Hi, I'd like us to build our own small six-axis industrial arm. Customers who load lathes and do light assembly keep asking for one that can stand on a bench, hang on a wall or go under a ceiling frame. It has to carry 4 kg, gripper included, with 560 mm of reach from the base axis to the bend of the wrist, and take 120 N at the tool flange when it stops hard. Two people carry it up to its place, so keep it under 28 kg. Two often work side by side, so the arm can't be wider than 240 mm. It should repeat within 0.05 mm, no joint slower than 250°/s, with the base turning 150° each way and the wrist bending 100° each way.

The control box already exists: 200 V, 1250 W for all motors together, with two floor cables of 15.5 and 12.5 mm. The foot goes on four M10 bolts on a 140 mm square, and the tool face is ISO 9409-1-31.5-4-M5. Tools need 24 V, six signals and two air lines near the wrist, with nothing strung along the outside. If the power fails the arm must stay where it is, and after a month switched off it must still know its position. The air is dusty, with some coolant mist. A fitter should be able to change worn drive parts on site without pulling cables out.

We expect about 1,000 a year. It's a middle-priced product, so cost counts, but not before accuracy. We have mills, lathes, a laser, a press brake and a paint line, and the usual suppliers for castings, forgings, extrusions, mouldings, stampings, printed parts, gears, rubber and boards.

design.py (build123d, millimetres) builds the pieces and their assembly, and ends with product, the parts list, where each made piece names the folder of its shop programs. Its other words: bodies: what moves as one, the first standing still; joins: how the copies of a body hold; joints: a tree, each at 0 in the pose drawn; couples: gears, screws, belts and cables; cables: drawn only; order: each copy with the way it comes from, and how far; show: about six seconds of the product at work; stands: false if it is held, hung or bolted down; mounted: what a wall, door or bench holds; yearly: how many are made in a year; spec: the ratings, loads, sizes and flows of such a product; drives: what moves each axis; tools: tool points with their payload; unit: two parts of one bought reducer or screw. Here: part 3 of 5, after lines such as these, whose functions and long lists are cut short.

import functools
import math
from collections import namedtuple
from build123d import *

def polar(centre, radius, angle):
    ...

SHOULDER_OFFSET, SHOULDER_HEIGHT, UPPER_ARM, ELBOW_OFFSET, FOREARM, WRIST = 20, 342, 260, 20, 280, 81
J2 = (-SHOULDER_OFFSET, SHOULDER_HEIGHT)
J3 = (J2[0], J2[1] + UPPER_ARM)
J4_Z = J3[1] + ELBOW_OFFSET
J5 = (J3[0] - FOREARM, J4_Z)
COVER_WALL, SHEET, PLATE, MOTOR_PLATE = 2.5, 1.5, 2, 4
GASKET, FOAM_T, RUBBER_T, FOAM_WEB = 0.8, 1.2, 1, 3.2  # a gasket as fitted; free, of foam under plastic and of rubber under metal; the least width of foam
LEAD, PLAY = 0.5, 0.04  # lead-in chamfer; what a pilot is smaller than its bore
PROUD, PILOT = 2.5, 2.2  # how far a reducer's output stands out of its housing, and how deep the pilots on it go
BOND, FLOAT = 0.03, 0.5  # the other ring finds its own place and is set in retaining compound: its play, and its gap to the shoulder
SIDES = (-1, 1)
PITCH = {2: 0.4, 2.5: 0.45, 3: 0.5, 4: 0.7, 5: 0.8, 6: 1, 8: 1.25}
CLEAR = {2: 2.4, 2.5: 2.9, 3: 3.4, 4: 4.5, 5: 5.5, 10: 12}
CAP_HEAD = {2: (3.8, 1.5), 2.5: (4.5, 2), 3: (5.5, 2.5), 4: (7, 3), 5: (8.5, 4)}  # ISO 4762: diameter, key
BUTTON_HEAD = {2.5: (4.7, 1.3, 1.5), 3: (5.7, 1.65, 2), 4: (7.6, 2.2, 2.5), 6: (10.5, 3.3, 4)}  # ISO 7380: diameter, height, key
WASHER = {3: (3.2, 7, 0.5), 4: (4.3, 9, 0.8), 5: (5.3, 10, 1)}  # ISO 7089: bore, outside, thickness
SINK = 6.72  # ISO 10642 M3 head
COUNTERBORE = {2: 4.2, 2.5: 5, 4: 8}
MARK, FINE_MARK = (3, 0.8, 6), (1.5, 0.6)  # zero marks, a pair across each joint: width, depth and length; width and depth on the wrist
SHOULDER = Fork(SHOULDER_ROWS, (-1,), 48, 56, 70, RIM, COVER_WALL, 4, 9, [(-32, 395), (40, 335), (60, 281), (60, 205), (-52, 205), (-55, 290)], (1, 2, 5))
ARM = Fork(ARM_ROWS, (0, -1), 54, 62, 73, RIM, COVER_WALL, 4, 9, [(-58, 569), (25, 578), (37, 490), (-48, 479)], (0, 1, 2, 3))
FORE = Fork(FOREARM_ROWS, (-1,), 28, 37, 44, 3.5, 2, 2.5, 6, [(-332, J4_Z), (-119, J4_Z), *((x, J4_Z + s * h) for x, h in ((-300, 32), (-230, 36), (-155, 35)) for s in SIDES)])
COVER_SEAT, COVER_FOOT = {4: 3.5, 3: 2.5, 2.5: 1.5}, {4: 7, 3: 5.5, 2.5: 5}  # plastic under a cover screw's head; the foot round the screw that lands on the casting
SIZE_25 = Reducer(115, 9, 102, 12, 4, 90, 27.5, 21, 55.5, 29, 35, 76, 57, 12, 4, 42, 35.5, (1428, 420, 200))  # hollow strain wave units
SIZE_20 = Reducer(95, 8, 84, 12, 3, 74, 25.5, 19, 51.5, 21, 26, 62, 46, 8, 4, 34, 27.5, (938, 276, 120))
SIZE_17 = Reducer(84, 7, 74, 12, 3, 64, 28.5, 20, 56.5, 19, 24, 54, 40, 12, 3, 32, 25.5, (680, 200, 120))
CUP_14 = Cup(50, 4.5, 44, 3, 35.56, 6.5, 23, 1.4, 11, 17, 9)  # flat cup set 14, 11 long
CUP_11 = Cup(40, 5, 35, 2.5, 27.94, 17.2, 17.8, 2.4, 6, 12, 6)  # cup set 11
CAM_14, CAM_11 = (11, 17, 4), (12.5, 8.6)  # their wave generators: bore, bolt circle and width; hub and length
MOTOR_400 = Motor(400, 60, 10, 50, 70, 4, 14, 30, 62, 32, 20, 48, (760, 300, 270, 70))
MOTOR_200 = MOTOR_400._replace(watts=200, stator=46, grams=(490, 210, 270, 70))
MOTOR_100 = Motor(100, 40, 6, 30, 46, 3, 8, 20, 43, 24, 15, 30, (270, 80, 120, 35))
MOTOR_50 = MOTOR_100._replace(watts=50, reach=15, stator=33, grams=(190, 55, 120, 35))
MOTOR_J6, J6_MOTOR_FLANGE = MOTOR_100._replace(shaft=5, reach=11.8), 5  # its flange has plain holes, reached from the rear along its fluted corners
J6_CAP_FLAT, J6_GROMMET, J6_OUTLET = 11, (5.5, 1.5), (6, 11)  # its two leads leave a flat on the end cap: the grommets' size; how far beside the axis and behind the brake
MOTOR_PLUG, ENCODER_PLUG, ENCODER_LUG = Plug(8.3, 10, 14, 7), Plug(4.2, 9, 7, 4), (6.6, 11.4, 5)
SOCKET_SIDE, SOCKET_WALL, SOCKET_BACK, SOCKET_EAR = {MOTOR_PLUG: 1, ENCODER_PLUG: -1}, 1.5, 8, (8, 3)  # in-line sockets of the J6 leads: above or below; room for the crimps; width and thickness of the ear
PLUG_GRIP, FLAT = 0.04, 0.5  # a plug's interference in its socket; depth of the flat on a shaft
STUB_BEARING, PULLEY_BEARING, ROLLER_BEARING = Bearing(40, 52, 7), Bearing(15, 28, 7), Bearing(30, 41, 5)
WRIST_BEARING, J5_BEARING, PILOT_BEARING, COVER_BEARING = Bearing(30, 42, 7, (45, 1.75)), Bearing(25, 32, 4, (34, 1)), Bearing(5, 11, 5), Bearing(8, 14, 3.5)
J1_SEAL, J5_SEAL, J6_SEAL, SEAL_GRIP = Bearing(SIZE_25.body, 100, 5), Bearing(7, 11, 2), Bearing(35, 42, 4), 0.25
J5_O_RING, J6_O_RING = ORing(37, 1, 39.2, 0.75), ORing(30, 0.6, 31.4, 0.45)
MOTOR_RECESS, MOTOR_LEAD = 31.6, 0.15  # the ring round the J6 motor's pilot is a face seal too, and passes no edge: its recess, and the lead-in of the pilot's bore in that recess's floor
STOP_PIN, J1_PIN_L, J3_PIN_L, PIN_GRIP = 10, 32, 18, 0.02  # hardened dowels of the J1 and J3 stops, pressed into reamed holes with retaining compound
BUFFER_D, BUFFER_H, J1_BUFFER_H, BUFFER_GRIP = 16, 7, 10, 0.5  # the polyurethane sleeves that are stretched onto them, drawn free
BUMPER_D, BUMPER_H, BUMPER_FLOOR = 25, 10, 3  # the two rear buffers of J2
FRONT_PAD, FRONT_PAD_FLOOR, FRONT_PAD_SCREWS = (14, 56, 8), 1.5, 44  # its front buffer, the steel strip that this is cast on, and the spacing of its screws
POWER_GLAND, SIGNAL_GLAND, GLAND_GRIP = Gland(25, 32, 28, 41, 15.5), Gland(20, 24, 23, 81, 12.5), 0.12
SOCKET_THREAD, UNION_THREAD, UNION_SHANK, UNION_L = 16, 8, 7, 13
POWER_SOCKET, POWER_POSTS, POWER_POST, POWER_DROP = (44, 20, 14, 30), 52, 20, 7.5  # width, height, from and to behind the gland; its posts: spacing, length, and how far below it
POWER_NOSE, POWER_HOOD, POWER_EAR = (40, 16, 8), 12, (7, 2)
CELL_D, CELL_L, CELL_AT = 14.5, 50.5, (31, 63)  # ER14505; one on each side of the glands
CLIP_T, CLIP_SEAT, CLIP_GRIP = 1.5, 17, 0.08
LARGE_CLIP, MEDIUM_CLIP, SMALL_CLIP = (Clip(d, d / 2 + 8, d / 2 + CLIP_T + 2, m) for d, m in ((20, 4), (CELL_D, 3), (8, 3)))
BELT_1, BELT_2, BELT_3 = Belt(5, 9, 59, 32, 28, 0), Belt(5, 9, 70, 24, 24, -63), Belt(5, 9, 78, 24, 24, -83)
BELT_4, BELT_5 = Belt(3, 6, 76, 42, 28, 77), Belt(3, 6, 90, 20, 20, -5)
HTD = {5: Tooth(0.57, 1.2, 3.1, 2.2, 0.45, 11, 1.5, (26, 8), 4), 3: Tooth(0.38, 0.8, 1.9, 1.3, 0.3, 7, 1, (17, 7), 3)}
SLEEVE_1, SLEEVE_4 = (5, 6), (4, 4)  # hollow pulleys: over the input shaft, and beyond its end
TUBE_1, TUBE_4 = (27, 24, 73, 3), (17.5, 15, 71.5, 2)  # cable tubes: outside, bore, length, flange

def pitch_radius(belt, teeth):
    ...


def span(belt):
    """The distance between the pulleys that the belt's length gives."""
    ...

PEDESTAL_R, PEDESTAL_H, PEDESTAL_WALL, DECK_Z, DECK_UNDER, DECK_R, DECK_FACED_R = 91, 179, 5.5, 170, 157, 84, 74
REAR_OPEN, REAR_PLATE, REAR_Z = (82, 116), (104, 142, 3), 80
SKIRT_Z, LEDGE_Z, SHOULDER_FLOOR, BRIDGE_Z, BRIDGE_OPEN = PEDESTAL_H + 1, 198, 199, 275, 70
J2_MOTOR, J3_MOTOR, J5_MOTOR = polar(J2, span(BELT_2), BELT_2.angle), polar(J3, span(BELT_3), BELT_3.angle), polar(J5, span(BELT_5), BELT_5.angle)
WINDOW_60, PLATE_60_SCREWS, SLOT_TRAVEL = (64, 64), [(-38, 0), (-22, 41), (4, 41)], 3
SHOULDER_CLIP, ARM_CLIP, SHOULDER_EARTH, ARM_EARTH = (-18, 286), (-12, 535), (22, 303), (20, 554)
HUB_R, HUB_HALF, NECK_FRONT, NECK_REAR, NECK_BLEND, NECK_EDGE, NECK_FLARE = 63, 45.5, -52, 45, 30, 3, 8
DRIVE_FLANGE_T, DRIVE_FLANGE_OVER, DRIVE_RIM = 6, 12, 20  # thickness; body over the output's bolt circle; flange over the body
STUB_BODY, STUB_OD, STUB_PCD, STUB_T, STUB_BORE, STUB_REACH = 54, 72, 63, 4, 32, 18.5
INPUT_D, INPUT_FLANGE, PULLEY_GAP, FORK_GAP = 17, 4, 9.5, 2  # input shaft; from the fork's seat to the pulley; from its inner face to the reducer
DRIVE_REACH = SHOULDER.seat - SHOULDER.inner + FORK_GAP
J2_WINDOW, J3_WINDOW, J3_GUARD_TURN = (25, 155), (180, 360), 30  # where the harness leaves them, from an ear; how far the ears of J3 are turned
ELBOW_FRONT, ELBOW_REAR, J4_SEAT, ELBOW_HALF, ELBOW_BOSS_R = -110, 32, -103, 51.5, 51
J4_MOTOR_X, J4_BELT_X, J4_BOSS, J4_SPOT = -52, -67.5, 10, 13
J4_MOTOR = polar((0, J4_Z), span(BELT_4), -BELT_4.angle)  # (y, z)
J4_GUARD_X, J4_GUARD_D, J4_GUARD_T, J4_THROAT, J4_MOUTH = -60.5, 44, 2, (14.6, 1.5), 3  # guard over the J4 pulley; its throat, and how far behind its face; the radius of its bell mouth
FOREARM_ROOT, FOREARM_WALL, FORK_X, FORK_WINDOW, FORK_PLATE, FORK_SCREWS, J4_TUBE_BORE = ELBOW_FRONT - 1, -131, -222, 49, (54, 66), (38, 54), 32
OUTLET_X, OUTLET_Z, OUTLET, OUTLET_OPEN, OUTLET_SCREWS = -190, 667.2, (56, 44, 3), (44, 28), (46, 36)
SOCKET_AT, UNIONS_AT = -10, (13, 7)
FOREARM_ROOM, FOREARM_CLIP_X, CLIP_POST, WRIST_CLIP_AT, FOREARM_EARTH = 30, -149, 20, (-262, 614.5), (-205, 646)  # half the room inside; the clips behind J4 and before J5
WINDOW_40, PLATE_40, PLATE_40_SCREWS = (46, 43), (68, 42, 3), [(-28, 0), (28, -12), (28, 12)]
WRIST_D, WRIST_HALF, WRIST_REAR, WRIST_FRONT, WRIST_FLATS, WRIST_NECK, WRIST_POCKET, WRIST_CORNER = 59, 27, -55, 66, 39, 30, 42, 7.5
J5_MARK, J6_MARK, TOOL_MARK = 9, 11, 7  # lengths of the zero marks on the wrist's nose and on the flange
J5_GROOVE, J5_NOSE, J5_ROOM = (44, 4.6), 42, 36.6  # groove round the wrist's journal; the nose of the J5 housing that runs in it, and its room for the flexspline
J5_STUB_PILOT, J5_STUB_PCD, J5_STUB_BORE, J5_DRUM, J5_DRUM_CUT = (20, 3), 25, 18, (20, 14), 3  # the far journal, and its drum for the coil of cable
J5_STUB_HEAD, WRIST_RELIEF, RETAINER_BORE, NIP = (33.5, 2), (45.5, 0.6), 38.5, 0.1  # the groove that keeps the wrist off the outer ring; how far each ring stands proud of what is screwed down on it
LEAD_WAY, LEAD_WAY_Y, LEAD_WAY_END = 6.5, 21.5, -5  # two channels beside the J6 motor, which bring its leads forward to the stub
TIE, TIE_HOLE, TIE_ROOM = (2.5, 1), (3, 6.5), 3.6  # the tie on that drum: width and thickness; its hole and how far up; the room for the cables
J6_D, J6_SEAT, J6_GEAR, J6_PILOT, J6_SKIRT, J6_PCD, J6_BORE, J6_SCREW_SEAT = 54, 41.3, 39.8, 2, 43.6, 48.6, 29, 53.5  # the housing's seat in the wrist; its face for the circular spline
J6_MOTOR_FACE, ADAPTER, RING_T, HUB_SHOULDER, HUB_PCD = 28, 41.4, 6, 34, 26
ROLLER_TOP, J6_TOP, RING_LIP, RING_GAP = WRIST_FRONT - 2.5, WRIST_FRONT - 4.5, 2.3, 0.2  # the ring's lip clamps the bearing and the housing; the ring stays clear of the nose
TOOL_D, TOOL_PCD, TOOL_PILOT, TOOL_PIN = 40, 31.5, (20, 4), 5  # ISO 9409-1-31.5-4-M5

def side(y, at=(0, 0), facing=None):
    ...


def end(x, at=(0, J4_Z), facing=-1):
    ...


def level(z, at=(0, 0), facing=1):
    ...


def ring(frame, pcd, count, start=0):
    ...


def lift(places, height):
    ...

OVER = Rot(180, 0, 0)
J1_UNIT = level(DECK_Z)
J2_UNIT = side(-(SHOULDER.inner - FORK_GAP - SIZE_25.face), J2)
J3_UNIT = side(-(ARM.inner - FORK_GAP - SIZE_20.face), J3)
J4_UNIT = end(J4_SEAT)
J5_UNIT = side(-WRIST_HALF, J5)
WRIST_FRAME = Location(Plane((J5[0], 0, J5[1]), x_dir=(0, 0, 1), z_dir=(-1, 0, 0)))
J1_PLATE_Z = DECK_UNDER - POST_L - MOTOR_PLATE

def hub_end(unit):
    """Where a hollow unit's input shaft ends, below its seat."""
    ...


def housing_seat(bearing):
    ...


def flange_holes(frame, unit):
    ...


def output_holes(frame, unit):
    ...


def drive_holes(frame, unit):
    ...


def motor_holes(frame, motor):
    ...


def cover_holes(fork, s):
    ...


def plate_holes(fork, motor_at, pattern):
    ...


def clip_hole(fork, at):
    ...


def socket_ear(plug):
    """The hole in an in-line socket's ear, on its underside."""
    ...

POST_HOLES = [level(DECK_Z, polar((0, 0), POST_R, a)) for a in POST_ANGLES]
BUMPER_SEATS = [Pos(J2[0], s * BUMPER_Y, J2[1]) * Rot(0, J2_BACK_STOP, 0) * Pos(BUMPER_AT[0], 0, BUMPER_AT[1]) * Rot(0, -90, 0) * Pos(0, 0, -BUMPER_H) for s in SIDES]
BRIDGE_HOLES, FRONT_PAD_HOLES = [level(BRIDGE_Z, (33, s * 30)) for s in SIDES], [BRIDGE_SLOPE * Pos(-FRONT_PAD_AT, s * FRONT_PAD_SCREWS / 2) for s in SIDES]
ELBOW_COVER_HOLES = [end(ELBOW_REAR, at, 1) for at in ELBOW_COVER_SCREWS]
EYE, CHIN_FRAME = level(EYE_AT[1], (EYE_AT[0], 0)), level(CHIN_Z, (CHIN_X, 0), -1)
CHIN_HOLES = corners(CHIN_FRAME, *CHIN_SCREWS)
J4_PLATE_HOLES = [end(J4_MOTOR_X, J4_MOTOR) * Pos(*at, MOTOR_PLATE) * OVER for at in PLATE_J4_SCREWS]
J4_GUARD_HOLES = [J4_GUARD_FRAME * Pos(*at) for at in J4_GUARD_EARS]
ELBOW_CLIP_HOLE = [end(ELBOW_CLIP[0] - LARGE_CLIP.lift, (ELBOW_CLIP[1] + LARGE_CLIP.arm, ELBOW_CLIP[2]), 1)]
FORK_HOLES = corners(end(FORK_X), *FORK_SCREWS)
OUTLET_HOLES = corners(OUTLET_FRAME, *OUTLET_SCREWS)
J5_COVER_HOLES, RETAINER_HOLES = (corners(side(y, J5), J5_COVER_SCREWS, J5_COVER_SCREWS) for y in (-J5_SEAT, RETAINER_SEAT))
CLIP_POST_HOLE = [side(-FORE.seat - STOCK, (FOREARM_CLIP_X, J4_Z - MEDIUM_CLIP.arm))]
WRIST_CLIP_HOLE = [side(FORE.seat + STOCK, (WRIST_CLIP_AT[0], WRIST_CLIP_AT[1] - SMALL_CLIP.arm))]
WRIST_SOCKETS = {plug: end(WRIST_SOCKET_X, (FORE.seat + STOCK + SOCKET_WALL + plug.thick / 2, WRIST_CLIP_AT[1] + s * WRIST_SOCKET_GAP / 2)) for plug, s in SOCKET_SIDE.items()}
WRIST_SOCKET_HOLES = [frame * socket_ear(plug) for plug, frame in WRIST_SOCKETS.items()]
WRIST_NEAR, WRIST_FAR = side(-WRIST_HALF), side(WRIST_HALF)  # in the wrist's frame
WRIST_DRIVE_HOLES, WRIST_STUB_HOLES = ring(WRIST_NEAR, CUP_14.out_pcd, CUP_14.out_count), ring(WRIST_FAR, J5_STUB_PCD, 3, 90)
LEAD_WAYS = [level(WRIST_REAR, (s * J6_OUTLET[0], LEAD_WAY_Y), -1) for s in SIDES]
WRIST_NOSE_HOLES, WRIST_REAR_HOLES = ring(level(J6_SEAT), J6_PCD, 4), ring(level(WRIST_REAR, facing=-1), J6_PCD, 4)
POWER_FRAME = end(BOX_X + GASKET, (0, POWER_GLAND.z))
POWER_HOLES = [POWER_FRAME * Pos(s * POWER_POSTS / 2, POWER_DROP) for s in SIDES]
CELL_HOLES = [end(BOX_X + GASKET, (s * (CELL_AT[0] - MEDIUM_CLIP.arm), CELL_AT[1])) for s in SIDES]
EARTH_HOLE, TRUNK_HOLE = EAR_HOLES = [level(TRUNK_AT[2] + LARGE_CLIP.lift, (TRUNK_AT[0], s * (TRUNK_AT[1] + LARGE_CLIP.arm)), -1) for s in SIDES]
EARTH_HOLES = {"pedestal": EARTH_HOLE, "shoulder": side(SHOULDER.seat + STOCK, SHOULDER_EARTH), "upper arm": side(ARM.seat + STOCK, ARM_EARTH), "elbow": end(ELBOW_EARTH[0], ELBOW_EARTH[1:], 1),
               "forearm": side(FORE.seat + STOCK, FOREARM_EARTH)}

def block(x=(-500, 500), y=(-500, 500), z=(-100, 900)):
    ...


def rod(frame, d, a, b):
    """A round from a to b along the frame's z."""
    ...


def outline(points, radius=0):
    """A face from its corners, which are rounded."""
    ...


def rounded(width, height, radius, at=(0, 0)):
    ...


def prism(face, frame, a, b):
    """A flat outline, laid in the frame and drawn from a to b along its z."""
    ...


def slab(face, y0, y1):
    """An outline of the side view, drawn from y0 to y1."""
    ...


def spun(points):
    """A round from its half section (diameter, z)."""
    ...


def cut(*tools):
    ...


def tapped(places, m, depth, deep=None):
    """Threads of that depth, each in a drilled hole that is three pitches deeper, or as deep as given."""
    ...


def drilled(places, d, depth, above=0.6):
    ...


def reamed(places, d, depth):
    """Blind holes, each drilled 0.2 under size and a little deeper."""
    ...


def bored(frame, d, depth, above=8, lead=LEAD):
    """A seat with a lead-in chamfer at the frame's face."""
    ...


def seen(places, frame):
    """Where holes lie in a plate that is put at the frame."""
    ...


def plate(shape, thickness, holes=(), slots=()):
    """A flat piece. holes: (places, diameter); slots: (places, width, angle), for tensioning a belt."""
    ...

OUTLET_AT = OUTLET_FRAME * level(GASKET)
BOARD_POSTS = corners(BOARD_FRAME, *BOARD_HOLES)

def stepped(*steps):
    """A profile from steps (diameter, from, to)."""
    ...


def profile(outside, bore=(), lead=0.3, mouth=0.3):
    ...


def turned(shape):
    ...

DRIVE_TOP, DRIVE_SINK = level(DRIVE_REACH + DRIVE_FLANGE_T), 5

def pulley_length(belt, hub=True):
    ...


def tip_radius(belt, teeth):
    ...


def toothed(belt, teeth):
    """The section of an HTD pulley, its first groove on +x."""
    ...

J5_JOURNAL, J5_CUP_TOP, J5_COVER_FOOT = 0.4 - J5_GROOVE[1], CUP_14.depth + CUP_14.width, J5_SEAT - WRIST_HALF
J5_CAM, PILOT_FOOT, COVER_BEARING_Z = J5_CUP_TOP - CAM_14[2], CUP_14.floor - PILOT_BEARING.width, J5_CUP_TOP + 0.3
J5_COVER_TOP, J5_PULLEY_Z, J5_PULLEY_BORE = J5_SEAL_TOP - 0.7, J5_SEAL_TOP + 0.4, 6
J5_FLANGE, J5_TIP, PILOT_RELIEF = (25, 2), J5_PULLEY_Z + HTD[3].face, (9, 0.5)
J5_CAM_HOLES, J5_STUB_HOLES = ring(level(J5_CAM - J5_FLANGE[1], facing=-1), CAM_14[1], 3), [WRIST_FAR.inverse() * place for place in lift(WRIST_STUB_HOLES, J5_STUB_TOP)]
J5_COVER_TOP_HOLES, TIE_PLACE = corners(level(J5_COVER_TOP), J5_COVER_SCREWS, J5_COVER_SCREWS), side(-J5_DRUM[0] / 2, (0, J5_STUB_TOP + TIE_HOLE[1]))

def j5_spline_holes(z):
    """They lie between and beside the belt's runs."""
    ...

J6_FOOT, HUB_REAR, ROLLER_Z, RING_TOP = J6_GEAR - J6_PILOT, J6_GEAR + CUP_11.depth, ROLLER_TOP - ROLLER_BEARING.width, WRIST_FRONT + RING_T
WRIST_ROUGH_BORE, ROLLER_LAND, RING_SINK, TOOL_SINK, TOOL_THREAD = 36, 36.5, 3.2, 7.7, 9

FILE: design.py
HUB_TOP, SEAL_Z = ROLLER_TOP - 2, ROLLER_TOP + RING_LIP
TOOL_NECK = SEAL_Z + J6_SEAL.width + 0.3
WRIST_BODY = profile([(WRIST_D, WRIST_REAR, WRIST_FRONT)], [(WRIST_ROUGH_BORE, WRIST_REAR, J6_FOOT - 0.3), (J6_SKIRT + 0.4, J6_FOOT - 0.3, J6_SEAT), (J6_D, J6_SEAT, WRIST_FRONT)], LEAD, LEAD)
J6_HOUSING = profile([(J6_SKIRT, J6_FOOT, J6_SEAT), (J6_D - PLAY, J6_SEAT, J6_TOP)],
                     [(CUP_11.od + PLAY / 2, J6_FOOT, J6_GEAR), (J6_O_RING.recess, J6_GEAR, J6_GEAR + J6_O_RING.depth), (J6_BORE, J6_GEAR + J6_O_RING.depth, HUB_REAR - 0.7),
                      (ROLLER_LAND, HUB_REAR - 0.7, ROLLER_Z), (ROLLER_BEARING.od, ROLLER_Z, J6_TOP)])
J6_RING = profile([(J6_D - 0.2, J6_TOP + 0.3, WRIST_FRONT + RING_GAP), (WRIST_D, WRIST_FRONT + RING_GAP, RING_TOP)],
                  [(ROLLER_BEARING.od + PLAY / 2, J6_TOP + 0.3, ROLLER_TOP), (ROLLER_LAND, ROLLER_TOP, SEAL_Z), (J6_SEAL.od, SEAL_Z, RING_TOP)])
J6_HUB = profile([(CUP_11.bore - PLAY / 2, HUB_REAR - 2, HUB_REAR), (HUB_SHOULDER, HUB_REAR, ROLLER_Z), (ROLLER_BEARING.bore, ROLLER_Z, HUB_TOP)])
TOOL_FLANGE = profile([(ROLLER_BEARING.bore - PLAY / 2, HUB_TOP + 0.2, ROLLER_TOP), (J6_SEAL.bore, ROLLER_TOP, TOOL_NECK), (TOOL_D, TOOL_NECK, WRIST)], lead=LEAD)
SPLINE_HOLES, HUB_HOLES, TOOL_FACE = ring(level(J6_TOP), CUP_11.pcd, 6), ring(level(HUB_TOP), HUB_PCD, 8, 22.5), level(WRIST)
TOOL_TAPS, TOOL_PIN_HOLE, TOOL_DRILLED = ring(TOOL_FACE, TOOL_PCD, 4, 45), ring(TOOL_FACE, TOOL_PCD, 1, -90), TOOL_THREAD + 0.5
RING_MARK, FLANGE_MARK = (level(z, (0, FINE_MARK[1] - (d + FINE_MARK[0]) / 2)) for d, z in ((WRIST_D, RING_TOP), (TOOL_D, WRIST)))
ADAPTER_SEAT, ADAPTER_LEAD, NECK_RUNOUT = J6_GEAR - CUP_11.width, 0.3, 7
ADAPTER_TOP, MOTOR_RECESS_FLOOR = ADAPTER_SEAT + J6_PILOT, level(J6_MOTOR_FACE + J6_O_RING.depth, facing=-1)


def neck_flat(s):
    """What is milled from the top or bottom of the wrist, in (x, z) of its frame."""
    return rounded(40, 120, NECK_RUNOUT + 0.5, (s * (WRIST_HALF + 20), WRIST_NECK + NECK_RUNOUT - 60))


def make_wrist_body():
    journal, (outer, deep) = J5_BEARING.bore - BOND, J5_GROOVE
    with BuildPart() as wrist:
        add(turned(WRIST_BODY))
        cut(prism(rounded(WRIST_POCKET, WRIST_POCKET, WRIST_CORNER), Location(), WRIST_REAR - 1, J6_SEAT + 1))
        cut([block(y=(s * WRIST_HALF, s * 40), z=(-90, WRIST_FLATS)) for s in SIDES], [slab(neck_flat(s), -40, 40) for s in SIDES])
        cut(spun([(outer, 1), (outer, -deep), (journal, -deep), (journal, -LEAD), (journal - 2 * LEAD, 0), (journal - 2 * LEAD, 1)]).moved(WRIST_NEAR))
        cut(bored(WRIST_NEAR, housing_seat(PILOT_BEARING), -PILOT_FOOT, 1), rod(WRIST_NEAR, PILOT_RELIEF[0], PILOT_FOOT - PILOT_RELIEF[1], 0))
        cut(bored(WRIST_FAR, J5_STUB_PILOT[0], J5_STUB_PILOT[1] + 0.3, 1), rod(WRIST_FAR, J5_STUB_BORE, -8, 0))
        cut(rod(WRIST_FAR, WRIST_RELIEF[0], -WRIST_RELIEF[1], 1) - rod(WRIST_FAR, J5_STUB_HEAD[0], -2, 2), drilled(LEAD_WAYS, LEAD_WAY, LEAD_WAY_END - WRIST_REAR))
        cut(drilled(WRIST_DRIVE_HOLES, 3, 7), drilled(WRIST_STUB_HOLES, 2.5, 7), tapped(WRIST_NOSE_HOLES, 2.5, 9), tapped(WRIST_REAR_HOLES, 2.5, 6))  # the first two are tapped right through
        cut(slab(rounded(FINE_MARK[0], 2 * J6_MARK, 0.74, (0, WRIST_FRONT)), FINE_MARK[1] - WRIST_D / 2, -40))  # zero mark of J6
        cut(slab(rounded(FINE_MARK[0], 2 * J5_MARK, 0.74, (0, WRIST_FLATS)), WRIST_D / 2 - FINE_MARK[1], 40))  # zero mark of J5
    return wrist.part


def make_j6_housing():
    with BuildPart() as housing:
        add(turned(J6_HOUSING))
        cut(drilled(ring(level(WRIST_FRONT), J6_PCD, 4), CLEAR[2.5], 26), drilled(SPLINE_HOLES, CLEAR[2.5], 26))
        cut(drilled(SPLINE_HOLES, COUNTERBORE[2.5], J6_TOP - J6_SCREW_SEAT))
    return housing.part


def make_j6_ring():
    holes = ring(level(RING_TOP), J6_PCD, 4)
    with BuildPart() as retainer:
        add(turned(J6_RING))
        cut(drilled(holes, CLEAR[2.5], RING_TOP - J6_TOP))
        cut(drilled(holes, COUNTERBORE[2.5], RING_SINK), drilled([RING_MARK], FINE_MARK[0], RING_T))
    return retainer.part


def make_j6_hub():
    with BuildPart() as hub:
        add(turned(J6_HUB))
        cut(drilled(HUB_HOLES, 2, 6), drilled(ring(level(HUB_TOP), CUP_11.out_pcd, 6), 3, 5))  # tapped M2 and M3
    return hub.part


def make_tool_flange():
    with BuildPart() as flange:
        add(turned(TOOL_FLANGE))
        cut(bored(TOOL_FACE, *TOOL_PILOT, 1), drilled([FLANGE_MARK], FINE_MARK[0], TOOL_MARK))
        cut(tapped(TOOL_TAPS, 5, TOOL_THREAD - 1, TOOL_DRILLED), reamed(TOOL_PIN_HOLE, TOOL_PIN, TOOL_THREAD - 0.5), drilled(ring(TOOL_FACE, HUB_PCD, 8, 22.5), CLEAR[2], WRIST - HUB_TOP))
        cut(drilled(ring(TOOL_FACE, HUB_PCD, 8, 22.5), COUNTERBORE[2], TOOL_SINK))
    return flange.part


def make_j6_adapter():
    top = level(ADAPTER_TOP)
    with BuildPart() as adapter:
        with BuildSketch(Plane.XY.offset(J6_MOTOR_FACE)):
            RectangleRounded(ADAPTER, ADAPTER, WRIST_CORNER - 0.3)
        extrude(amount=ADAPTER_TOP - J6_MOTOR_FACE)
        cut(bored(top, CUP_11.od + PLAY / 2, J6_PILOT, 1, ADAPTER_LEAD), bored(MOTOR_RECESS_FLOOR, MOTOR_J6.pilot + PLAY / 2, 9, 1, MOTOR_LEAD))
        cut(rod(level(ADAPTER_SEAT), J6_O_RING.recess, -J6_O_RING.depth, 1), rod(MOTOR_RECESS_FLOOR, MOTOR_RECESS, 0, 1))
        cut(drilled(motor_holes(top, MOTOR_J6), 3, 10), drilled(ring(top, CUP_11.pcd, 6), 2.5, 10))  # tapped M3 and M2.5
    return adapter.part


# ================================================================ Bought pieces
def hexagon(flats, a, b):
    return prism(outline([polar((0, 0), flats / math.sqrt(3), 60 * k) for k in range(6)]), Location(), a, b)


def threads(places, m, depth, male=False, pitch=None):
    return [{"male": male, "d": m, "pitch": pitch or PITCH[m], "from": list(place.position), "to": list((place * Pos(0, 0, -depth)).position)} for place in places]


@functools.cache
def make_screw(kind, m, length):
    tip = [(0, -length), (0.78 * m, -length), (m, 0.12 * m - length)]
    if kind == "Cap":
        (d, key), high = CAP_HEAD[m], m
        head = [(m, 0), (d, 0), (d, 0.9 * m), (0.9 * d, m), (0, m)]
    elif kind == "Button":
        d, high, key = BUTTON_HEAD[m]
        head = [(m, 0), (d, 0), (d, 0.15 * high), (0.88 * d, 0.5 * high), (0.7 * d, 0.8 * high), (0.5 * d, high), (0, high)]
    elif kind == "Countersunk":
        high, key, head = 0, 2, [(m, (m - SINK) / 2), (SINK, 0), (0, 0)]
    else:
        high, key, head = 0, m / 2, [(m, 0), (0, 0)]
    with BuildPart() as screw:
        add(spun(tip + head))
        cut(hexagon(key, high - 0.45 * m, high + 1))
    return screw.part


def make_washer(m):
    bore, outside, thickness = WASHER[m]
    return plate(Face(Wire.make_circle(outside / 2)), thickness, [([(0, 0)], bore)])


def make_reducer_housing(unit):
    with BuildPart() as case:
        add(turned(profile([(unit.body, -unit.depth, 0), (unit.od, 0, unit.flange), (unit.body, unit.flange, unit.face - PROUD)], [(unit.shaft + 0.9, -unit.depth, 2), (unit.output + 0.9, 2, unit.face - PROUD)], 0.8)))
        cut(drilled(flange_holes(level(unit.flange), unit), unit.screw + 0.5, unit.flange + 0.5))
    return case.part


def make_reducer_output(unit):
    with BuildPart() as disc:
        add(turned(profile([(unit.output, 2.3, unit.face)], [(unit.shaft + 0.9, 2.3, unit.face - PROUD), (unit.shaft + 5, unit.face - PROUD, unit.face)])))
        cut(drilled(output_holes(level(unit.face), unit), unit.out_screw, 1.5 * unit.out_screw))
    return disc.part


def make_reducer_input(unit):
    low = hub_end(unit)
    with BuildPart() as shaft:
        add(turned(profile([(unit.hub, low, -unit.depth - 0.4), (unit.shaft, -unit.depth - 0.4, unit.face + 1)], [(unit.bore, low, unit.face + 1)])))
        cut(drilled(ring(level(low, facing=-1), unit.hub_pcd, 6), 3, 4.5))
    return shaft.part


def make_circular_spline(cup):
    with BuildPart() as spline:
        add(turned(profile([(cup.od, 0, cup.width)], [(cup.pd + 0.06, 0, cup.width)], 0.2, 0.1)))  # its fine teeth are left smooth
        cut(drilled(ring(level(cup.width), cup.pcd, 6), CLEAR[cup.screw], cup.width + 1))
    return spline.part


def cup_holes(cup):
    return ring(level(cup.floor - cup.depth), cup.out_pcd, cup.out_count)


def make_flexspline(cup):
    d, low = cup.pd - 0.2, -cup.depth
    with BuildPart() as spline:
        add(spun([(cup.bore, low), (cup.boss, low), (cup.boss, low + 0.2), (d - 2.6, low + 0.2), (d - 0.3, low + 1.3), (d - 0.3, -0.3), (d, 0), (d, cup.width), (d - 1, cup.width), (d - 1, low + 1.5),
                  (d - 3, low + 0.55), (cup.boss, low + 0.55), (cup.boss, low + cup.floor), (cup.bore, low + cup.floor)]))
        cut(drilled(cup_holes(cup), CLEAR[3], 3))
    return spline.part


CUP_SET_SCREW, CAM_TAPS = Pos(0, 0, (CUP_11.width + CAM_11[1]) / 2) * Rot(0, 90, 0), ring(level(CAM_14[2]), CAM_14[1], 3)


def race_gap(cup, top):
    """The gap between the races of a wave generator's thin bearing."""
    return spun([(0.77 * cup.pd, top - 1.7), (0.87 * cup.pd, top - 1.7), (0.87 * cup.pd, top + 0.3), (0.77 * cup.pd, top + 0.3)])


def make_wave_generator():
    with BuildPart() as cam:
        add(turned(profile([(0.95 * CUP_11.pd, 0, CUP_11.width - 0.3), (CAM_11[0], CUP_11.width - 0.3, CAM_11[1])], [(MOTOR_J6.shaft, 0, CAM_11[1])], 0.2, 0.1)))
        cut(race_gap(CUP_11, CUP_11.width - 0.3), rod(CUP_SET_SCREW, 2, 0, CAM_11[0]))
    return cam.part


def make_flat_wave_generator():
    with BuildPart() as cam:
        add(turned(profile([(0.95 * CUP_14.pd, 0, CAM_14[2])], [(CAM_14[0], 0, CAM_14[2])], 0.2, 0.2)))
        cut(race_gap(CUP_14, CAM_14[2]), drilled(CAM_TAPS, 3, CAM_14[2] + 1))
    return cam.part


def rotor_d(motor):
    return max(motor.shaft, 8)


def plug_radius(motor):
    """How far from a motor's axis its power plug begins."""
    return min(motor.cap / 2 + 0.3, (motor.frame / 2 - 0.8) * math.sqrt(2) - MOTOR_PLUG.wide / 2 - MOTOR_PLUG.thick)


def plug_seat(motor, plug):
    """The sockets: for power and brake in a corner of the brake's rear face, for the encoder in a lug of its cap."""
    if plug is MOTOR_PLUG:
        return Rot(0, 0, 45) * level(-motor.stator - motor.brake, (plug_radius(motor) + plug.thick / 2, 0), -1)
    return Rot(0, 0, -45) * level(-motor.stator - motor.brake - ENCODER_LUG[2], (motor.cap / 2 + 1 + plug.thick / 2, 0), -1)


def socket_room(plug, seat):
    return prism(rounded(plug.thick - PLUG_GRIP, plug.wide - PLUG_GRIP, 1), seat, -plug.deep, 1)


def sockets_of(motor):
    return [socket_room(plug, plug_seat(motor, plug)) for plug in (MOTOR_PLUG, ENCODER_PLUG) if motor is not MOTOR_J6]


def lead_outlet(plug):
    """The wrist motor has leads in place of sockets."""
    return side(J6_CAP_FLAT, (SOCKET_SIDE[plug] * J6_OUTLET[0], -MOTOR_J6.stator - MOTOR_J6.brake - J6_OUTLET[1]))


def flutes(motor):
    """Room for the heads of the wrist motor's screws, and for their driver."""
    return [prism(rounded(12, 6.4, 3.1, (motor.pcd / 2 + 2.8, 0)), Rot(0, 0, 45 + 90 * k), -100, -J6_MOTOR_FLANGE) for k in range(4 * (motor is MOTOR_J6))]


def make_motor_stator(motor):
    with BuildPart() as case:
        add([prism(rounded(motor.frame, motor.frame, motor.corner), Location(), a, b) for a, b in ((-7, 0), (-motor.stator, 6 - motor.stator))])  # end shields
        add([prism(rounded(motor.frame - 1, motor.frame - 1, motor.corner + 4), Location(), 6 - motor.stator, -7), rod(Location(), motor.pilot, 0, 2.5)])
        cut(rod(Location(), rotor_d(motor) + 0.06, -100, 5), rod(Location(), motor.frame / 2 + 1, 6 - motor.stator, -7), flutes(motor))
        cut(drilled(motor_holes(Location(), motor), CLEAR[motor.screw] if motor is MOTOR_J6 else motor.screw, 7))
    return case.part


def make_motor_rotor(motor):
    d, rear, disc = rotor_d(motor), -motor.stator - motor.brake, -motor.stator - 5
    with BuildPart() as rotor:
        add(spun([(0, rear - 8), *stepped((0.6 * motor.cap, rear - 8, rear - 7), (d, rear - 7, disc - 2), (0.7 * motor.frame, disc - 2, disc), (d, disc, 6.3 - motor.stator), (motor.frame / 2, 6.3 - motor.stator, -7.3), (d, -7.3, 2.5)),
                  *([(motor.shaft, 2.5)] if motor.shaft < d else []), (motor.shaft, motor.reach - LEAD), (motor.shaft - 2 * LEAD, motor.reach), (0, motor.reach)]))  # code disc, brake disc, magnets, shaft
        cut(block((motor.shaft / 2 - FLAT, 20), (-9, 9), (3, 40)))
    return rotor.part


def make_motor_brake(motor):
    with BuildPart() as brake:
        add(prism(rounded(motor.frame, motor.frame, motor.corner), Location(), -motor.stator - motor.brake, -motor.stator))
        cut(rod(Location(), rotor_d(motor) + 1, -200, 0), rod(Location(), 0.7 * motor.frame + 2, -motor.stator - 7.2, -motor.stator - 4.8), sockets_of(motor), flutes(motor))
    return brake.part


def make_motor_encoder(motor):
    front = -motor.stator - motor.brake
    with BuildPart() as cap:
        add(turned(profile([(motor.cap, front - motor.encoder, front)], lead=1)))
        if motor is MOTOR_J6:
            cut(block(y=(J6_CAP_FLAT, motor.cap), z=(front - 30, front + 1)))
            add([rod(lead_outlet(plug), J6_GROMMET[0], -1, J6_GROMMET[1]) for plug in SOCKET_SIDE])
        else:
            add(block((motor.cap / 2 - 2, motor.cap / 2 + ENCODER_LUG[0]), (-ENCODER_LUG[1] / 2, ENCODER_LUG[1] / 2), (front - ENCODER_LUG[2], front)).moved(Rot(0, 0, -45)))
            cut(sockets_of(motor)[1], block((plug_radius(motor) - 0.5, 50), (-20, 20), (front - 30, front + 1)).moved(Rot(0, 0, 45)))
        cut(rod(Location(), 2 * J6_CAP_FLAT - 3 if motor is MOTOR_J6 else motor.cap - 7, front - 9, front + 1))
    return cap.part


def make_plug(plug):
    with BuildPart() as body:
        add(prism(rounded(plug.thick, plug.wide, 1), Location(), -plug.deep, plug.long - plug.deep))
        cut(block((-9, 1 - plug.thick / 2), (-1, 1), (-9, 0)))  # keyway
    return body.part


def make_inline_socket(plug):
    wide, ear, (across_ear, thick) = plug.wide + 2 * SOCKET_WALL, socket_ear(plug), SOCKET_EAR
    with BuildPart() as socket:
        add(prism(rounded(plug.thick + 2 * SOCKET_WALL, wide, 1), Location(), -plug.deep - SOCKET_BACK, 0))
        add(prism(rounded(across_ear + 6, across_ear, 2, (3 * SOCKET_SIDE[plug], 0)), ear, 0, thick))
        cut(socket_room(plug, Location()), drilled([ear], CLEAR[3], 1, thick + 1))
    return socket.part


def power_nose(grip=0):
    """One corner is cut off as a key."""
    x, y = (POWER_NOSE[0] - grip) / 2, (POWER_NOSE[1] - grip) / 2
    return prism(outline([(-x, -y), (x, -y), (x, y - 3), (x - 3, y), (-x, y)], 0.5), Location(), POWER_SOCKET[3] - POWER_NOSE[2], POWER_SOCKET[3])


def make_power_socket():
    with BuildPart() as socket:
        add([prism(rounded(*POWER_SOCKET[:2], 1.5), Location(), *POWER_SOCKET[2:]), prism(rounded(POWER_POSTS + POWER_EAR[0], POWER_EAR[0], 3, (0, POWER_DROP)), Location(), POWER_POST, POWER_POST + POWER_EAR[1])])
        cut(power_nose(PLUG_GRIP), drilled([level(POWER_POST + POWER_EAR[1], at) for at in seen(POWER_HOLES, POWER_FRAME)], CLEAR[3], 3))
    return socket.part


def make_power_plug():
    with BuildPart() as plug:
        add([power_nose(), prism(rounded(*POWER_SOCKET[:2], 1.5), Location(), POWER_SOCKET[3], POWER_SOCKET[3] + POWER_HOOD)])
    return plug.part


def set_screw_axes(belt, hub=True):
    """Out of a pulley's bore: over the shaft's flat, and on large pulleys square to that too."""
    tooth = HTD[belt.pitch]
    z = pulley_length(belt) - tooth.hub[1] / 2 if hub else pulley_length(belt, False) / 2
    return [Rot(0, 0, turn) * Pos(0, 0, z) * Rot(0, 90, 0) for turn in ((0, 90) if belt.pitch == 5 else (0,))]


def make_pulley(belt, teeth, bore, hub=True, flanged=True):
    tooth, tip = HTD[belt.pitch], tip_radius(belt, teeth)
    top, rim, edge = pulley_length(belt, False), 2 * (tip + tooth.land + tooth.back) + 0.6, tooth.flange if flanged or not hub else 0
    with BuildPart() as pulley:
        add(prism(toothed(belt, teeth), Location(), edge, top - edge))
        if flanged:
            add([rod(Location(), rim, 0, edge), rod(Location(), rim, top - edge, top)])
        if hub:
            add(rod(Location(), tooth.hub[0], 0, pulley_length(belt)))
        cut(rod(Location(), bore, -1, 30), [rod(axis, tooth.screw, 0, 20) for axis in set_screw_axes(belt, hub)])
    return pulley.part


def on_belt(belt, s, h):
    """The point s along the pitch line, clockwise from the top of the reducer's pulley, and h outside it. The motor's pulley lies on +x."""
    r1, r2, c = pitch_radius(belt, belt.driven), pitch_radius(belt, belt.driver), span(belt)
    a = math.asin((r1 - r2) / c)
    run, wrap = c * math.cos(a), r2 * (math.pi - 2 * a)
    if s < run:
        return (r1 + h) * math.sin(a) + s * math.cos(a), (r1 + h) * math.cos(a) - s * math.sin(a)
    if s < run + wrap:
        return polar((c, 0), r2 + h, 90 - math.degrees(a + (s - run) / r2))
    if s < 2 * run + wrap:
        return c + (r2 + h) * math.sin(a) - (s - run - wrap) * math.cos(a), -(r2 + h) * math.cos(a) - (s - run - wrap) * math.sin(a)
    return polar((0, 0), r1 + h, math.degrees(a - (s - 2 * run - wrap) / r1) - 90)


def in_mesh(belt):
    """How far the reducer's pulley and the motor's are turned so that their grooves take the belt's teeth."""
    teeth, c = [on_belt(belt, (k + 0.5) * belt.pitch, 0) for k in range(belt.teeth)], span(belt)
    (x1, y1), (x2, y2) = min(teeth), max(teeth)
    return math.degrees(math.atan2(y1, x1)) % (360 / belt.driven), math.degrees(math.atan2(y2, x2 - c)) % (360 / belt.driver)


def make_belt(belt):
    tooth, r1, r2, c = HTD[belt.pitch], pitch_radius(belt, belt.driven), pitch_radius(belt, belt.driver), span(belt)
    half = [(0.16 * tooth.groove, 0.85 * tooth.depth), (0.42 * tooth.groove, 0.45 * tooth.depth), (0.47 * tooth.groove, -0.1)]
    teeth = [on_belt(belt, (k + 0.5) * belt.pitch + u, -tooth.land - depth) for k in range(belt.teeth) for u, depth in [(-u, depth) for u, depth in half[::-1]] + half]
    lean = 90 - math.degrees(math.asin((r1 - r2) / c))
    (x1, y1), (x2, y2) = polar((0, 0), r1 + tooth.back, lean), polar((c, 0), r2 + tooth.back, lean)
    with BuildPart() as loop:
        with BuildSketch():
            with BuildLine():
                Line((x1, y1), (x2, y2))
                ThreePointArc((x2, y2), (c + r2 + tooth.back, 0), (x2, -y2))
                Line((x2, -y2), (x1, -y1))
                ThreePointArc((x1, -y1), (-r1 - tooth.back, 0), (x1, y1))
            make_face()
            add(outline(teeth[::-1]), mode=Mode.SUBTRACT)
        extrude(amount=belt.width / 2, both=True)
    return loop.part


def make_inner_ring(bearing):
    return turned(profile([(bearing.bore + 0.4 * (bearing.od - bearing.bore), 0, bearing.width)], [(bearing.bore, 0, bearing.width)], 0.1, 0.3))


def make_outer_ring(bearing):
    """With its balls or rollers behind their seals."""
    inner, land, w = bearing.bore + 0.4 * (bearing.od - bearing.bore) + 0.08, bearing.bore + 0.66 * (bearing.od - bearing.bore), bearing.width
    flange, thick = bearing.flange
    rim = [(bearing.od, w - thick), (flange, w - thick), (flange, w)] if flange else [(bearing.od, w - 0.3), (bearing.od - 0.6, w)]
    return spun([(land, 0), (bearing.od - 0.6, 0), (bearing.od, 0.3), *rim, (land, w), (land, w - 0.3), (inner, w - 0.3), (inner, 0.3), (land, 0.3)])


def make_shaft_seal(seal):
    d, od, w, _ = seal
    t = min(1, w / 4)  # its wall
    return spun([(od + SEAL_GRIP * t, 0), (od + SEAL_GRIP * t, w), (od - 2 * t, w), (od - 2 * t, t), (d + 3 * t, t), (d + 2 * t, 3.4 * t), (d - 0.2 * t, 2.8 * t), (d + 1.5 * t, 0)])


def make_o_ring(size):
    with BuildPart() as o_ring:
        Torus((size.bore + size.cord) / 2, size.cord / 2)
    return o_ring.part


def make_stop_pin(length, thread=0):
    with BuildPart() as pin:
        add(turned(profile([(STOP_PIN + PIN_GRIP, -length, 0)], lead=LEAD)))
        if thread:
            cut(tapped([Location()], thread, 8))
    return pin.part


def make_buffer(height):
    return turned(profile([(BUFFER_D, 0, height)], [(STOP_PIN - BUFFER_GRIP, 0, height)], 0.8, 0.3))


def make_front_pad():
    with BuildPart() as pad:
        with BuildSketch():
            RectangleRounded(*FRONT_PAD[:2], 2)
        extrude(amount=FRONT_PAD[2])
        holes = [level(FRONT_PAD[2], (0, s * FRONT_PAD_SCREWS / 2)) for s in SIDES]
        cut(drilled(holes, CLEAR[3], FRONT_PAD[2] + 1), drilled(holes, BUTTON_HEAD[3][0] + 0.8, FRONT_PAD[2] - FRONT_PAD_FLOOR))
    return pad.part


def make_bumper():
    return turned(profile([(BUMPER_D, 0, BUMPER_H)], [(CLEAR[4], 0, BUMPER_FLOOR), (BUTTON_HEAD[4][0] + 1, BUMPER_FLOOR, BUMPER_H)], 1, 0.2))


def make_cable_tie():
    """It passes through the drum's hole, round the cables and over the drum's rim."""
    wall, high, (wide, thick) = (J5_DRUM[0] - J5_STUB_BORE) / 2 + 0.1, J5_DRUM[1] - TIE_HOLE[1], TIE
    with BuildPart() as tie:
        with BuildSketch(Plane(origin=(0, 0, 0), x_dir=(0, 0, 1), z_dir=(-1, 0, 0))):
            with Locations(((TIE_ROOM - wall) / 2, high / 2 + thick / 4)):
                RectangleRounded(wall + TIE_ROOM + 2 * thick, high + 1.5 * thick, thick + 0.2)
                RectangleRounded(wall + TIE_ROOM, high - thick / 2, 0.2, mode=Mode.SUBTRACT)
        extrude(amount=wide / 2, both=True)
    return tie.part


def make_post(m, flats, length):
    with BuildPart() as post:
        add(hexagon(flats, 0, length))
        cut(rod(Location(), m, -1, length + 1))
    return post.part


def make_gland(gland):
    d, flats, high = gland.thread, gland.flats, gland.height
    with BuildPart() as fitting:
        add([hexagon(flats, 0, 0.2 * high), hexagon(flats, 0.27 * high, high)])
        add(spun([(0, 0), (1.13 * flats, 0), (1.13 * flats, 0.72 * high), (flats, 0.88 * high), (0.74 * flats, high), (0, high)]), mode=Mode.INTERSECT)
        add(rod(Location(), d, -10, 0.3 * high))
        cut(rod(Location(), gland.cable - GLAND_GRIP, -11, high + 1))
    return fitting.part


def make_cable_end(gland):
    """The jacket of a cable from the control box, where its gland grips and seals it. It is cut off just inside the cap"""
    with BuildPart() as jacket:
        add(rod(Location(), gland.cable, -4.5, gland.height - 3))
    return jacket.part


def make_nut(thread, flats, high):
    with BuildPart() as nut:
        add(hexagon(flats, -high, 0))
        cut(rod(Location(), thread, -10, 1))
    return nut.part


def make_tool_socket():
    with BuildPart() as socket:
        add([hexagon(18, 0, 3), rod(Location(), SOCKET_THREAD, -12, 0), rod(Location(), 15, 3, 4)])
        cut(spun([(8.4, -5), (12, -5), (12, 5), (8.4, 5)]), drilled([level(4), *ring(level(4), 5.5, 7)], 0.9, 6))
    return socket.part


def make_air_union():
    with BuildPart() as union:
        add([hexagon(10, 0, 2.5), rod(Location(), UNION_THREAD, -UNION_SHANK, 0), rod(Location(), UNION_THREAD - 1.4, -UNION_L, -UNION_SHANK)])
        cut(rod(Location(), 2.5, -20, 5), rod(Location(), 5, -2, 5), rod(Location(), 4.1, -20, -5))  # M5 port outside, 4 mm tube inside
    return union.part


def make_clip(clip, grip=0):
    loop, foot = side(0, (-clip.arm, clip.lift), -1), 2 * CLIP_T
    with BuildPart() as strap:
        add([rod(loop, clip.d + 2 * CLIP_T, -5, 5), prism(rounded(10, 10, 3), Location(), 0, foot), slab(outline([(-4, 0.5), (-4, foot), (-7, clip.lift), (-9, clip.lift - 3)]), -2, 2)])
        cut(rod(loop, clip.d - grip, -6, 6), rod(Location(), CLEAR[clip.screw], -1, 5))
    return strap.part


def make_battery():
    return turned(profile([(CELL_D, -CELL_L / 2, CELL_L / 2)], lead=0.8))


EARTH_RING_T, EARTH_BARREL, EARTH_BARREL_D, EARTH_WIRE = 0.8, (7, 15), 6, 2.2


def make_earth_terminal():
    barrel = end(0, (0, EARTH_BARREL_D / 2), 1)
    with BuildPart() as terminal:
        add([rod(Location(), 8, 0, EARTH_RING_T), block((0, EARTH_BARREL[0] + 1), (-1.5, 1.5), (0, EARTH_RING_T)), rod(barrel * Pos(0, 0.1), EARTH_BARREL_D, *EARTH_BARREL)])
        cut(rod(Location(), 4.3, -1, 2), rod(barrel, 2 * EARTH_WIRE + 0.2, EARTH_BARREL[0] + 2, 20))
    return terminal.part


# ================================================================ Where everything sits
Stage = namedtuple("Stage", "motor rotor belt driven driver")

def stage(belt, axis, motor, turn):
    """A belt stage. axis: the reducer's axis in the belt's middle plane, z away from the motor; motor: the frame of the motor's face; turn: from that frame's x to the belt's run."""
    run, half = axis * Rot(0, 0, turn), pulley_length(belt, False) / 2
    driven, driver = in_mesh(belt)
    return Stage(motor, motor * Rot(0, 0, turn + driver), run, run * Rot(0, 0, driven) * Pos(0, 0, -half), run * Pos(span(belt), 0) * Rot(0, 0, driver) * Pos(0, 0, -half))


HALF_5, HALF_3 = pulley_length(BELT_2, False) / 2, pulley_length(BELT_5, False) / 2
J1_HUB = J1_UNIT * Pos(0, 0, hub_end(SIZE_25))
S1 = stage(BELT_1, J1_HUB * Pos(0, 0, (SLEEVE_1[0] - SLEEVE_1[1]) / 2), level(J1_PLATE_Z, (span(BELT_1), 0)), BELT_1.angle)
S2 = stage(BELT_2, side(-SHOULDER.seat - PULLEY_GAP - HALF_5, J2), side(-SHOULDER.seat, J2_MOTOR), BELT_2.angle)
S3 = stage(BELT_3, side(-ARM.seat - PULLEY_GAP - HALF_5, J3), side(-ARM.seat, J3_MOTOR), BELT_3.angle)
S4 = stage(BELT_4, end(J4_BELT_X), end(J4_MOTOR_X, J4_MOTOR), BELT_4.angle)
S5 = stage(BELT_5, side(-WRIST_HALF - J5_PULLEY_Z - HTD[3].face / 2, J5), side(-FORE.seat, J5_MOTOR), BELT_5.angle)
MOTORS = {1: (MOTOR_400, S1.motor * Rot(0, 0, 180)), 2: (MOTOR_400, S2.motor * Rot(0, 0, 180)), 3: (MOTOR_200, S3.motor), 4: (MOTOR_100, S4.motor * Rot(0, 0, -90)), 5: (MOTOR_50, S5.motor), 6: (MOTOR_J6, WRIST_FRAME * level(J6_MOTOR_FACE))}
PLUGS = {plug: {k: WRIST_SOCKETS[plug] if motor is MOTOR_J6 else frame * plug_seat(motor, plug) for k, (motor, frame) in MOTORS.items()} for plug in (MOTOR_PLUG, ENCODER_PLUG)}
J1_INPUT, J2_INPUT, J3_INPUT, J4_INPUT = (unit * Rot(0, 0, belt.angle + in_mesh(belt)[0]) for unit, belt in ((J1_UNIT, BELT_1), (J2_UNIT, BELT_2), (J3_UNIT, BELT_3), (J4_UNIT, BELT_4)))
J5_INPUT, J5_CUP = J5_UNIT * Rot(0, 0, BELT_5.angle + in_mesh(BELT_5)[0]), WRIST_FRAME * WRIST_NEAR * level(CUP_14.depth)
J1_PULLEY, J4_PULLEY = J1_INPUT * Pos(0, 0, hub_end(SIZE_25)) * OVER, J4_INPUT * Pos(0, 0, hub_end(SIZE_17)) * OVER
J2_SHAFT, J3_SHAFT = J2_INPUT * Pos(0, 0, hub_end(SIZE_25)), J3_INPUT * Pos(0, 0, hub_end(SIZE_20))
J4_DRIVER = S4.driver * Pos(0, 0, 2 * HALF_3) * OVER  # its hub points to the motor
DRIVES = [J2_UNIT * Pos(0, 0, SIZE_25.face), J3_UNIT * Pos(0, 0, SIZE_20.face)]
STUBS, J5_STUB_AT = [side(SHOULDER.seat, J2), side(ARM.seat, J3)], WRIST_FRAME * WRIST_FAR
GUARDS = [side(half - STUB_BEARING.width - 1, axis, -1) * Rot(0, 0, turn) for half, axis, turn in ((HUB_HALF, J2, 0), (ELBOW_HALF, J3, J3_GUARD_TURN))]
WRIST_BEARING_AT, J5_BEARING_AT = side(WRIST_HALF, J5), J5_UNIT * level(J5_JOURNAL + J5_BEARING.width, facing=-1)
PULLEY_BEARINGS = lift(DRIVES, DRIVE_REACH + DRIVE_FLANGE_T - PULLEY_BEARING.width)
J6_UNIT = WRIST_FRAME * level(J6_GEAR, facing=-1)
J5_O_RINGS = [J5_UNIT * level(z) for z in (CUP_14.depth - J5_O_RING.depth / 2, J5_CUP_TOP + J5_O_RING.depth / 2)]
J6_O_RINGS = [WRIST_FRAME * level(z) for z in (ADAPTER_SEAT - J6_O_RING.depth / 2, J6_GEAR + J6_O_RING.depth / 2, J6_MOTOR_FACE + J6_O_RING.depth / 2)]
CLIPS = [*clip_hole(SHOULDER, SHOULDER_CLIP), *clip_hole(ARM, ARM_CLIP), TRUNK_HOLE * Rot(0, 0, -90), *ELBOW_CLIP_HOLE]
CLIP_POST_AT = side(-FOREARM_ROOM, (FOREARM_CLIP_X, J4_Z - MEDIUM_CLIP.arm), 1)
FOREARM_CLIP, WRIST_CLIP = CLIP_POST_AT * Pos(0, 0, CLIP_POST) * Rot(0, 0, 90), WRIST_CLIP_HOLE[0] * Rot(0, 0, 90)
CELL_CLIPS = [hole * Rot(0, 0, turn) for hole, turn in zip(CELL_HOLES, (0, 180))]
CELLS = [Pos((clip * Pos(-MEDIUM_CLIP.arm, 0, MEDIUM_CLIP.lift)).position) for clip in CELL_CLIPS]
EARTHS = {link: hole * Rot(0, 0, turn) for (link, hole), turn in zip(EARTH_HOLES.items(), (200, 180, 180, 0, 0))}
SOCKET_SEAT = OUTLET_AT * Pos(SOCKET_AT, 0, OUTLET[2])


def in_wrist(places):
    return [WRIST_FRAME * place for place in places]


def set_screws(pulley, belt, bore, length, hub=True):
    return [pulley * axis * Pos(0, 0, bore / 2 - FLAT * (k == 0) + length) for k, axis in enumerate(set_screw_axes(belt, hub))]


def cover_seats(fork, s):
    return lift(cover_holes(fork, s), GASKET + COVER_SEAT[fork.screw])


def fork_screws(k, unit, frame, shaft, drive, stub, stage, belt, fork, motor_at, outer, inner):
    """J2 and J3 are built alike."""
    return {f"J{k} reducer": ("Cap", unit.screw, 16 if unit.screw == 4 else 14, lift(flange_holes(frame, unit), unit.flange), inner),
            f"J{k} output": ("Cap", 4, 16, lift(output_holes(drive * DRIVE_TOP, unit), -DRIVE_SINK), outer),
            f"J{k} drive flange": ("Cap", 4, 12, drive_holes(drive * DRIVE_TOP, unit), outer),
            f"J{k} input shaft": ("Button", 3, 8, ring(shaft * level(-INPUT_FLANGE, facing=-1), unit.hub_pcd, 6), f"J{k} input"),
            f"J{k} stub": ("Cap", 4, 10, ring(stub * level(STUB_T), STUB_PCD, 6), outer),
            f"J{k} motor": ("Cap", 4, 10, lift(motor_holes(stage.motor, MOTOR_400), MOTOR_PLATE), outer),
            f"J{k} motor plate": ("Cap", 4, 12, lift(plate_holes(fork, motor_at, PLATE_60_SCREWS), MOTOR_PLATE + WASHER[4][2]), outer),
            f"J{k} motor pulley": ("Set", 4, 5, set_screws(stage.driver, belt, MOTOR_400.shaft, 5), f"J{k} rotor"),
            f"J{k} pulley": ("Set", 4, 5, set_screws(stage.driven, belt, MOTOR_400.shaft - PLAY / 2, 5), f"J{k} input"),
            f"J{k} clip": ("Button", 4, 10, lift([CLIPS[k - 2]], 2 * CLIP_T), outer),
            f"J{k} near cover": ("Cap", 4, 12, cover_seats(fork, -1), outer),
            f"J{k} far cover": ("Cap", 4, 12, cover_seats(fork, 1), outer)}


# What each set of screws holds: head, thread, length, seats, and the body that carries it.
# All go in with a locking and sealing patch on the thread; those of mouldings get 0.5 N m (M4), 0.25 (M3) and 0.15 (M2.5), those of the J6 ring 0.8 and of the wrist's stub and retainer 0.5.
# The hatches and the bridge, chin and fork plates lie on cast faces. They, the J6 ring, and the heads of the screws that pass through the J6 grease chamber are bedded in sealant
SCREWS = {
    "J1 reducer": ("Cap", 4, 16, lift(flange_holes(J1_UNIT, SIZE_25), SIZE_25.flange), "pedestal"),
    "J1 pulley": ("Cap", 3, 10, ring(J1_PULLEY * level(SLEEVE_1[1]), SIZE_25.hub_pcd, 6), "J1 input"),
    "J1 posts": ("Cap", 5, 20, POST_HOLES, "pedestal"),
    "J1 motor plate": ("Cap", 5, 12, [place * Pos(0, 0, J1_PLATE_Z - WASHER[5][2] - DECK_Z) * OVER for place in POST_HOLES], "pedestal"),
    "J1 motor": ("Button", 4, 10, lift(motor_holes(S1.motor, MOTOR_400), MOTOR_PLATE), "pedestal"),  # low heads: the belt runs over them
    "J1 motor pulley": ("Set", 4, 5, set_screws(S1.driver, BELT_1, MOTOR_400.shaft, 5), "J1 rotor"),
    "J1 output": ("Cap", 4, 16, output_holes(level(SHOULDER_FLOOR + TUBE_1[3]), SIZE_25), "shoulder"),
    "bridge": ("Button", 3, 6, lift(BRIDGE_HOLES, SHEET), "shoulder"),
    "J2 front pad": ("Button", 3, 8, lift(FRONT_PAD_HOLES, SHEET + FRONT_PAD_FLOOR), "shoulder"),
    "J2 buffers": ("Button", 4, 10, lift(BUMPER_SEATS, BUMPER_FLOOR), "shoulder"),
    **fork_screws(2, SIZE_25, J2_UNIT, J2_SHAFT, DRIVES[0], STUBS[0], S2, BELT_2, SHOULDER, J2_MOTOR, "shoulder", "upper arm"),
    **fork_screws(3, SIZE_20, J3_UNIT, J3_SHAFT, DRIVES[1], STUBS[1], S3, BELT_3, ARM, J3_MOTOR, "upper arm", "elbow"),
    "eye": ("Button", 6, 8, [EYE], "elbow"),  # it shuts the hole while the eye bolt is out
    "chin plate": ("Button", 3, 6, lift(CHIN_HOLES, SHEET), "elbow"),
    "J4 reducer": ("Cap", 3, 14, lift(flange_holes(J4_UNIT, SIZE_17), SIZE_17.flange), "elbow"),
    "J4 pulley": ("Button", 3, 8, ring(J4_PULLEY * level(SLEEVE_4[1]), SIZE_17.hub_pcd, 6), "J4 input"),
    "J4 guard": ("Button", 3, 8, lift(J4_GUARD_HOLES, J4_GUARD_T), "elbow"),
    "elbow clip": ("Button", 4, 10, lift(ELBOW_CLIP_HOLE, 2 * CLIP_T), "elbow"),
    "J4 motor": ("Button", 3, 8, lift(motor_holes(S4.motor, MOTOR_100), MOTOR_PLATE), "elbow"),
    "J4 motor pulley": ("Set", 3, 4, set_screws(J4_DRIVER, BELT_4, MOTOR_100.shaft, 4), "J4 rotor"),
    "J4 motor plate": ("Cap", 4, 12, lift(J4_PLATE_HOLES, MOTOR_PLATE + WASHER[4][2]), "elbow"),
    "elbow cover": ("Button", 3, 8, lift(ELBOW_COVER_HOLES, GASKET + COVER_SEAT[3]), "elbow"),
    "J4 output": ("Cap", 3, 14, output_holes(end(FOREARM_WALL - TUBE_4[3]), SIZE_17), "forearm"),
    "fork plate": ("Button", 3, 6, lift(FORK_HOLES, SHEET), "forearm"),
    "outlet plate": ("Button", 3, 10, lift(OUTLET_HOLES, GASKET + OUTLET[2]), "forearm"),
    "clip post": ("Cap", 3, 14, CLIP_POST_HOLE, "forearm"),
    "forearm clip": ("Button", 3, 8, lift([FOREARM_CLIP], 2 * CLIP_T), "forearm"),
    "wrist clip": ("Button", 3, 6, lift([WRIST_CLIP], 2 * CLIP_T), "forearm"),
    "wrist sockets": ("Button", 3, 6, lift(WRIST_SOCKET_HOLES, SOCKET_EAR[1]), "forearm"),
    "retainer": ("Button", 2.5, 6, lift(RETAINER_HOLES, NIP + PLATE), "forearm"),
    "J5 motor": ("Button", 3, 8, lift(motor_holes(S5.motor, MOTOR_50), PLATE_40[2]), "forearm"),
    "J5 motor plate": ("Cap", 3, 10, lift(plate_holes(FORE, J5_MOTOR, PLATE_40_SCREWS), PLATE_40[2] + WASHER[3][2]), "forearm"),
    "J5 motor pulley": ("Set", 3, 4, set_screws(S5.driver, BELT_5, MOTOR_50.shaft, 4, False), "J5 rotor"),
    "J5 pulley": ("Set", 3, 4, set_screws(S5.driven, BELT_5, J5_PULLEY_BORE, 4, False), "J5 input"),
    "J5 spline": ("Cap", 3, 14, [J5_UNIT * place for place in j5_spline_holes(J5_COVER_TOP)], "forearm"),
    "J5 gear cover": ("Cap", 2.5, 14, [J5_UNIT * place for place in J5_COVER_TOP_HOLES], "forearm"),
    "J5 wave generator": ("Countersunk", 3, 6, [J5_INPUT * place for place in J5_CAM_HOLES], "J5 input"),
    "J5 output": ("Cap", 3, 6, [J5_CUP * place for place in cup_holes(CUP_14)], "wrist"),
    "J5 stub": ("Cap", 2.5, 14, [J5_STUB_AT * place for place in J5_STUB_HOLES], "wrist"),
    "J5 near cover": ("Cap", 2.5, 8, cover_seats(FORE, -1), "forearm"),
    "J5 far cover": ("Cap", 2.5, 8, cover_seats(FORE, 1), "forearm"),
    "wrist plate": ("Button", 2.5, 6, in_wrist(lift(WRIST_REAR_HOLES, GASKET + SHEET)), "wrist"),
    "J6 motor": ("Cap", 3, 10, in_wrist(motor_holes(level(J6_MOTOR_FACE - J6_MOTOR_FLANGE, facing=-1), MOTOR_J6)), "wrist"),
    "J6 wave generator": ("Set", 2, 4, [J6_UNIT * CUP_SET_SCREW * Pos(0, 0, MOTOR_J6.shaft / 2 - FLAT + 4)], "J6 rotor"),
    "J6 spline": ("Cap", 2.5, 25, in_wrist(ring(level(J6_SCREW_SEAT), CUP_11.pcd, 6)), "wrist"),
    "J6 flexspline": ("Cap", 3, 6, [J6_UNIT * place for place in cup_holes(CUP_11)], "flange"),
    "J6 ring": ("Cap", 2.5, 35, in_wrist(ring(level(RING_TOP - RING_SINK), J6_PCD, 4)), "wrist"),
    "tool flange": ("Cap", 2, 16, in_wrist(ring(level(WRIST - TOOL_SINK), HUB_PCD, 8, 22.5)), "flange"),
    "board posts": ("Button", 3, 6, [place * Pos(0, 0, -REAR_PLATE[2]) * OVER for place in BOARD_POSTS], "pedestal"),
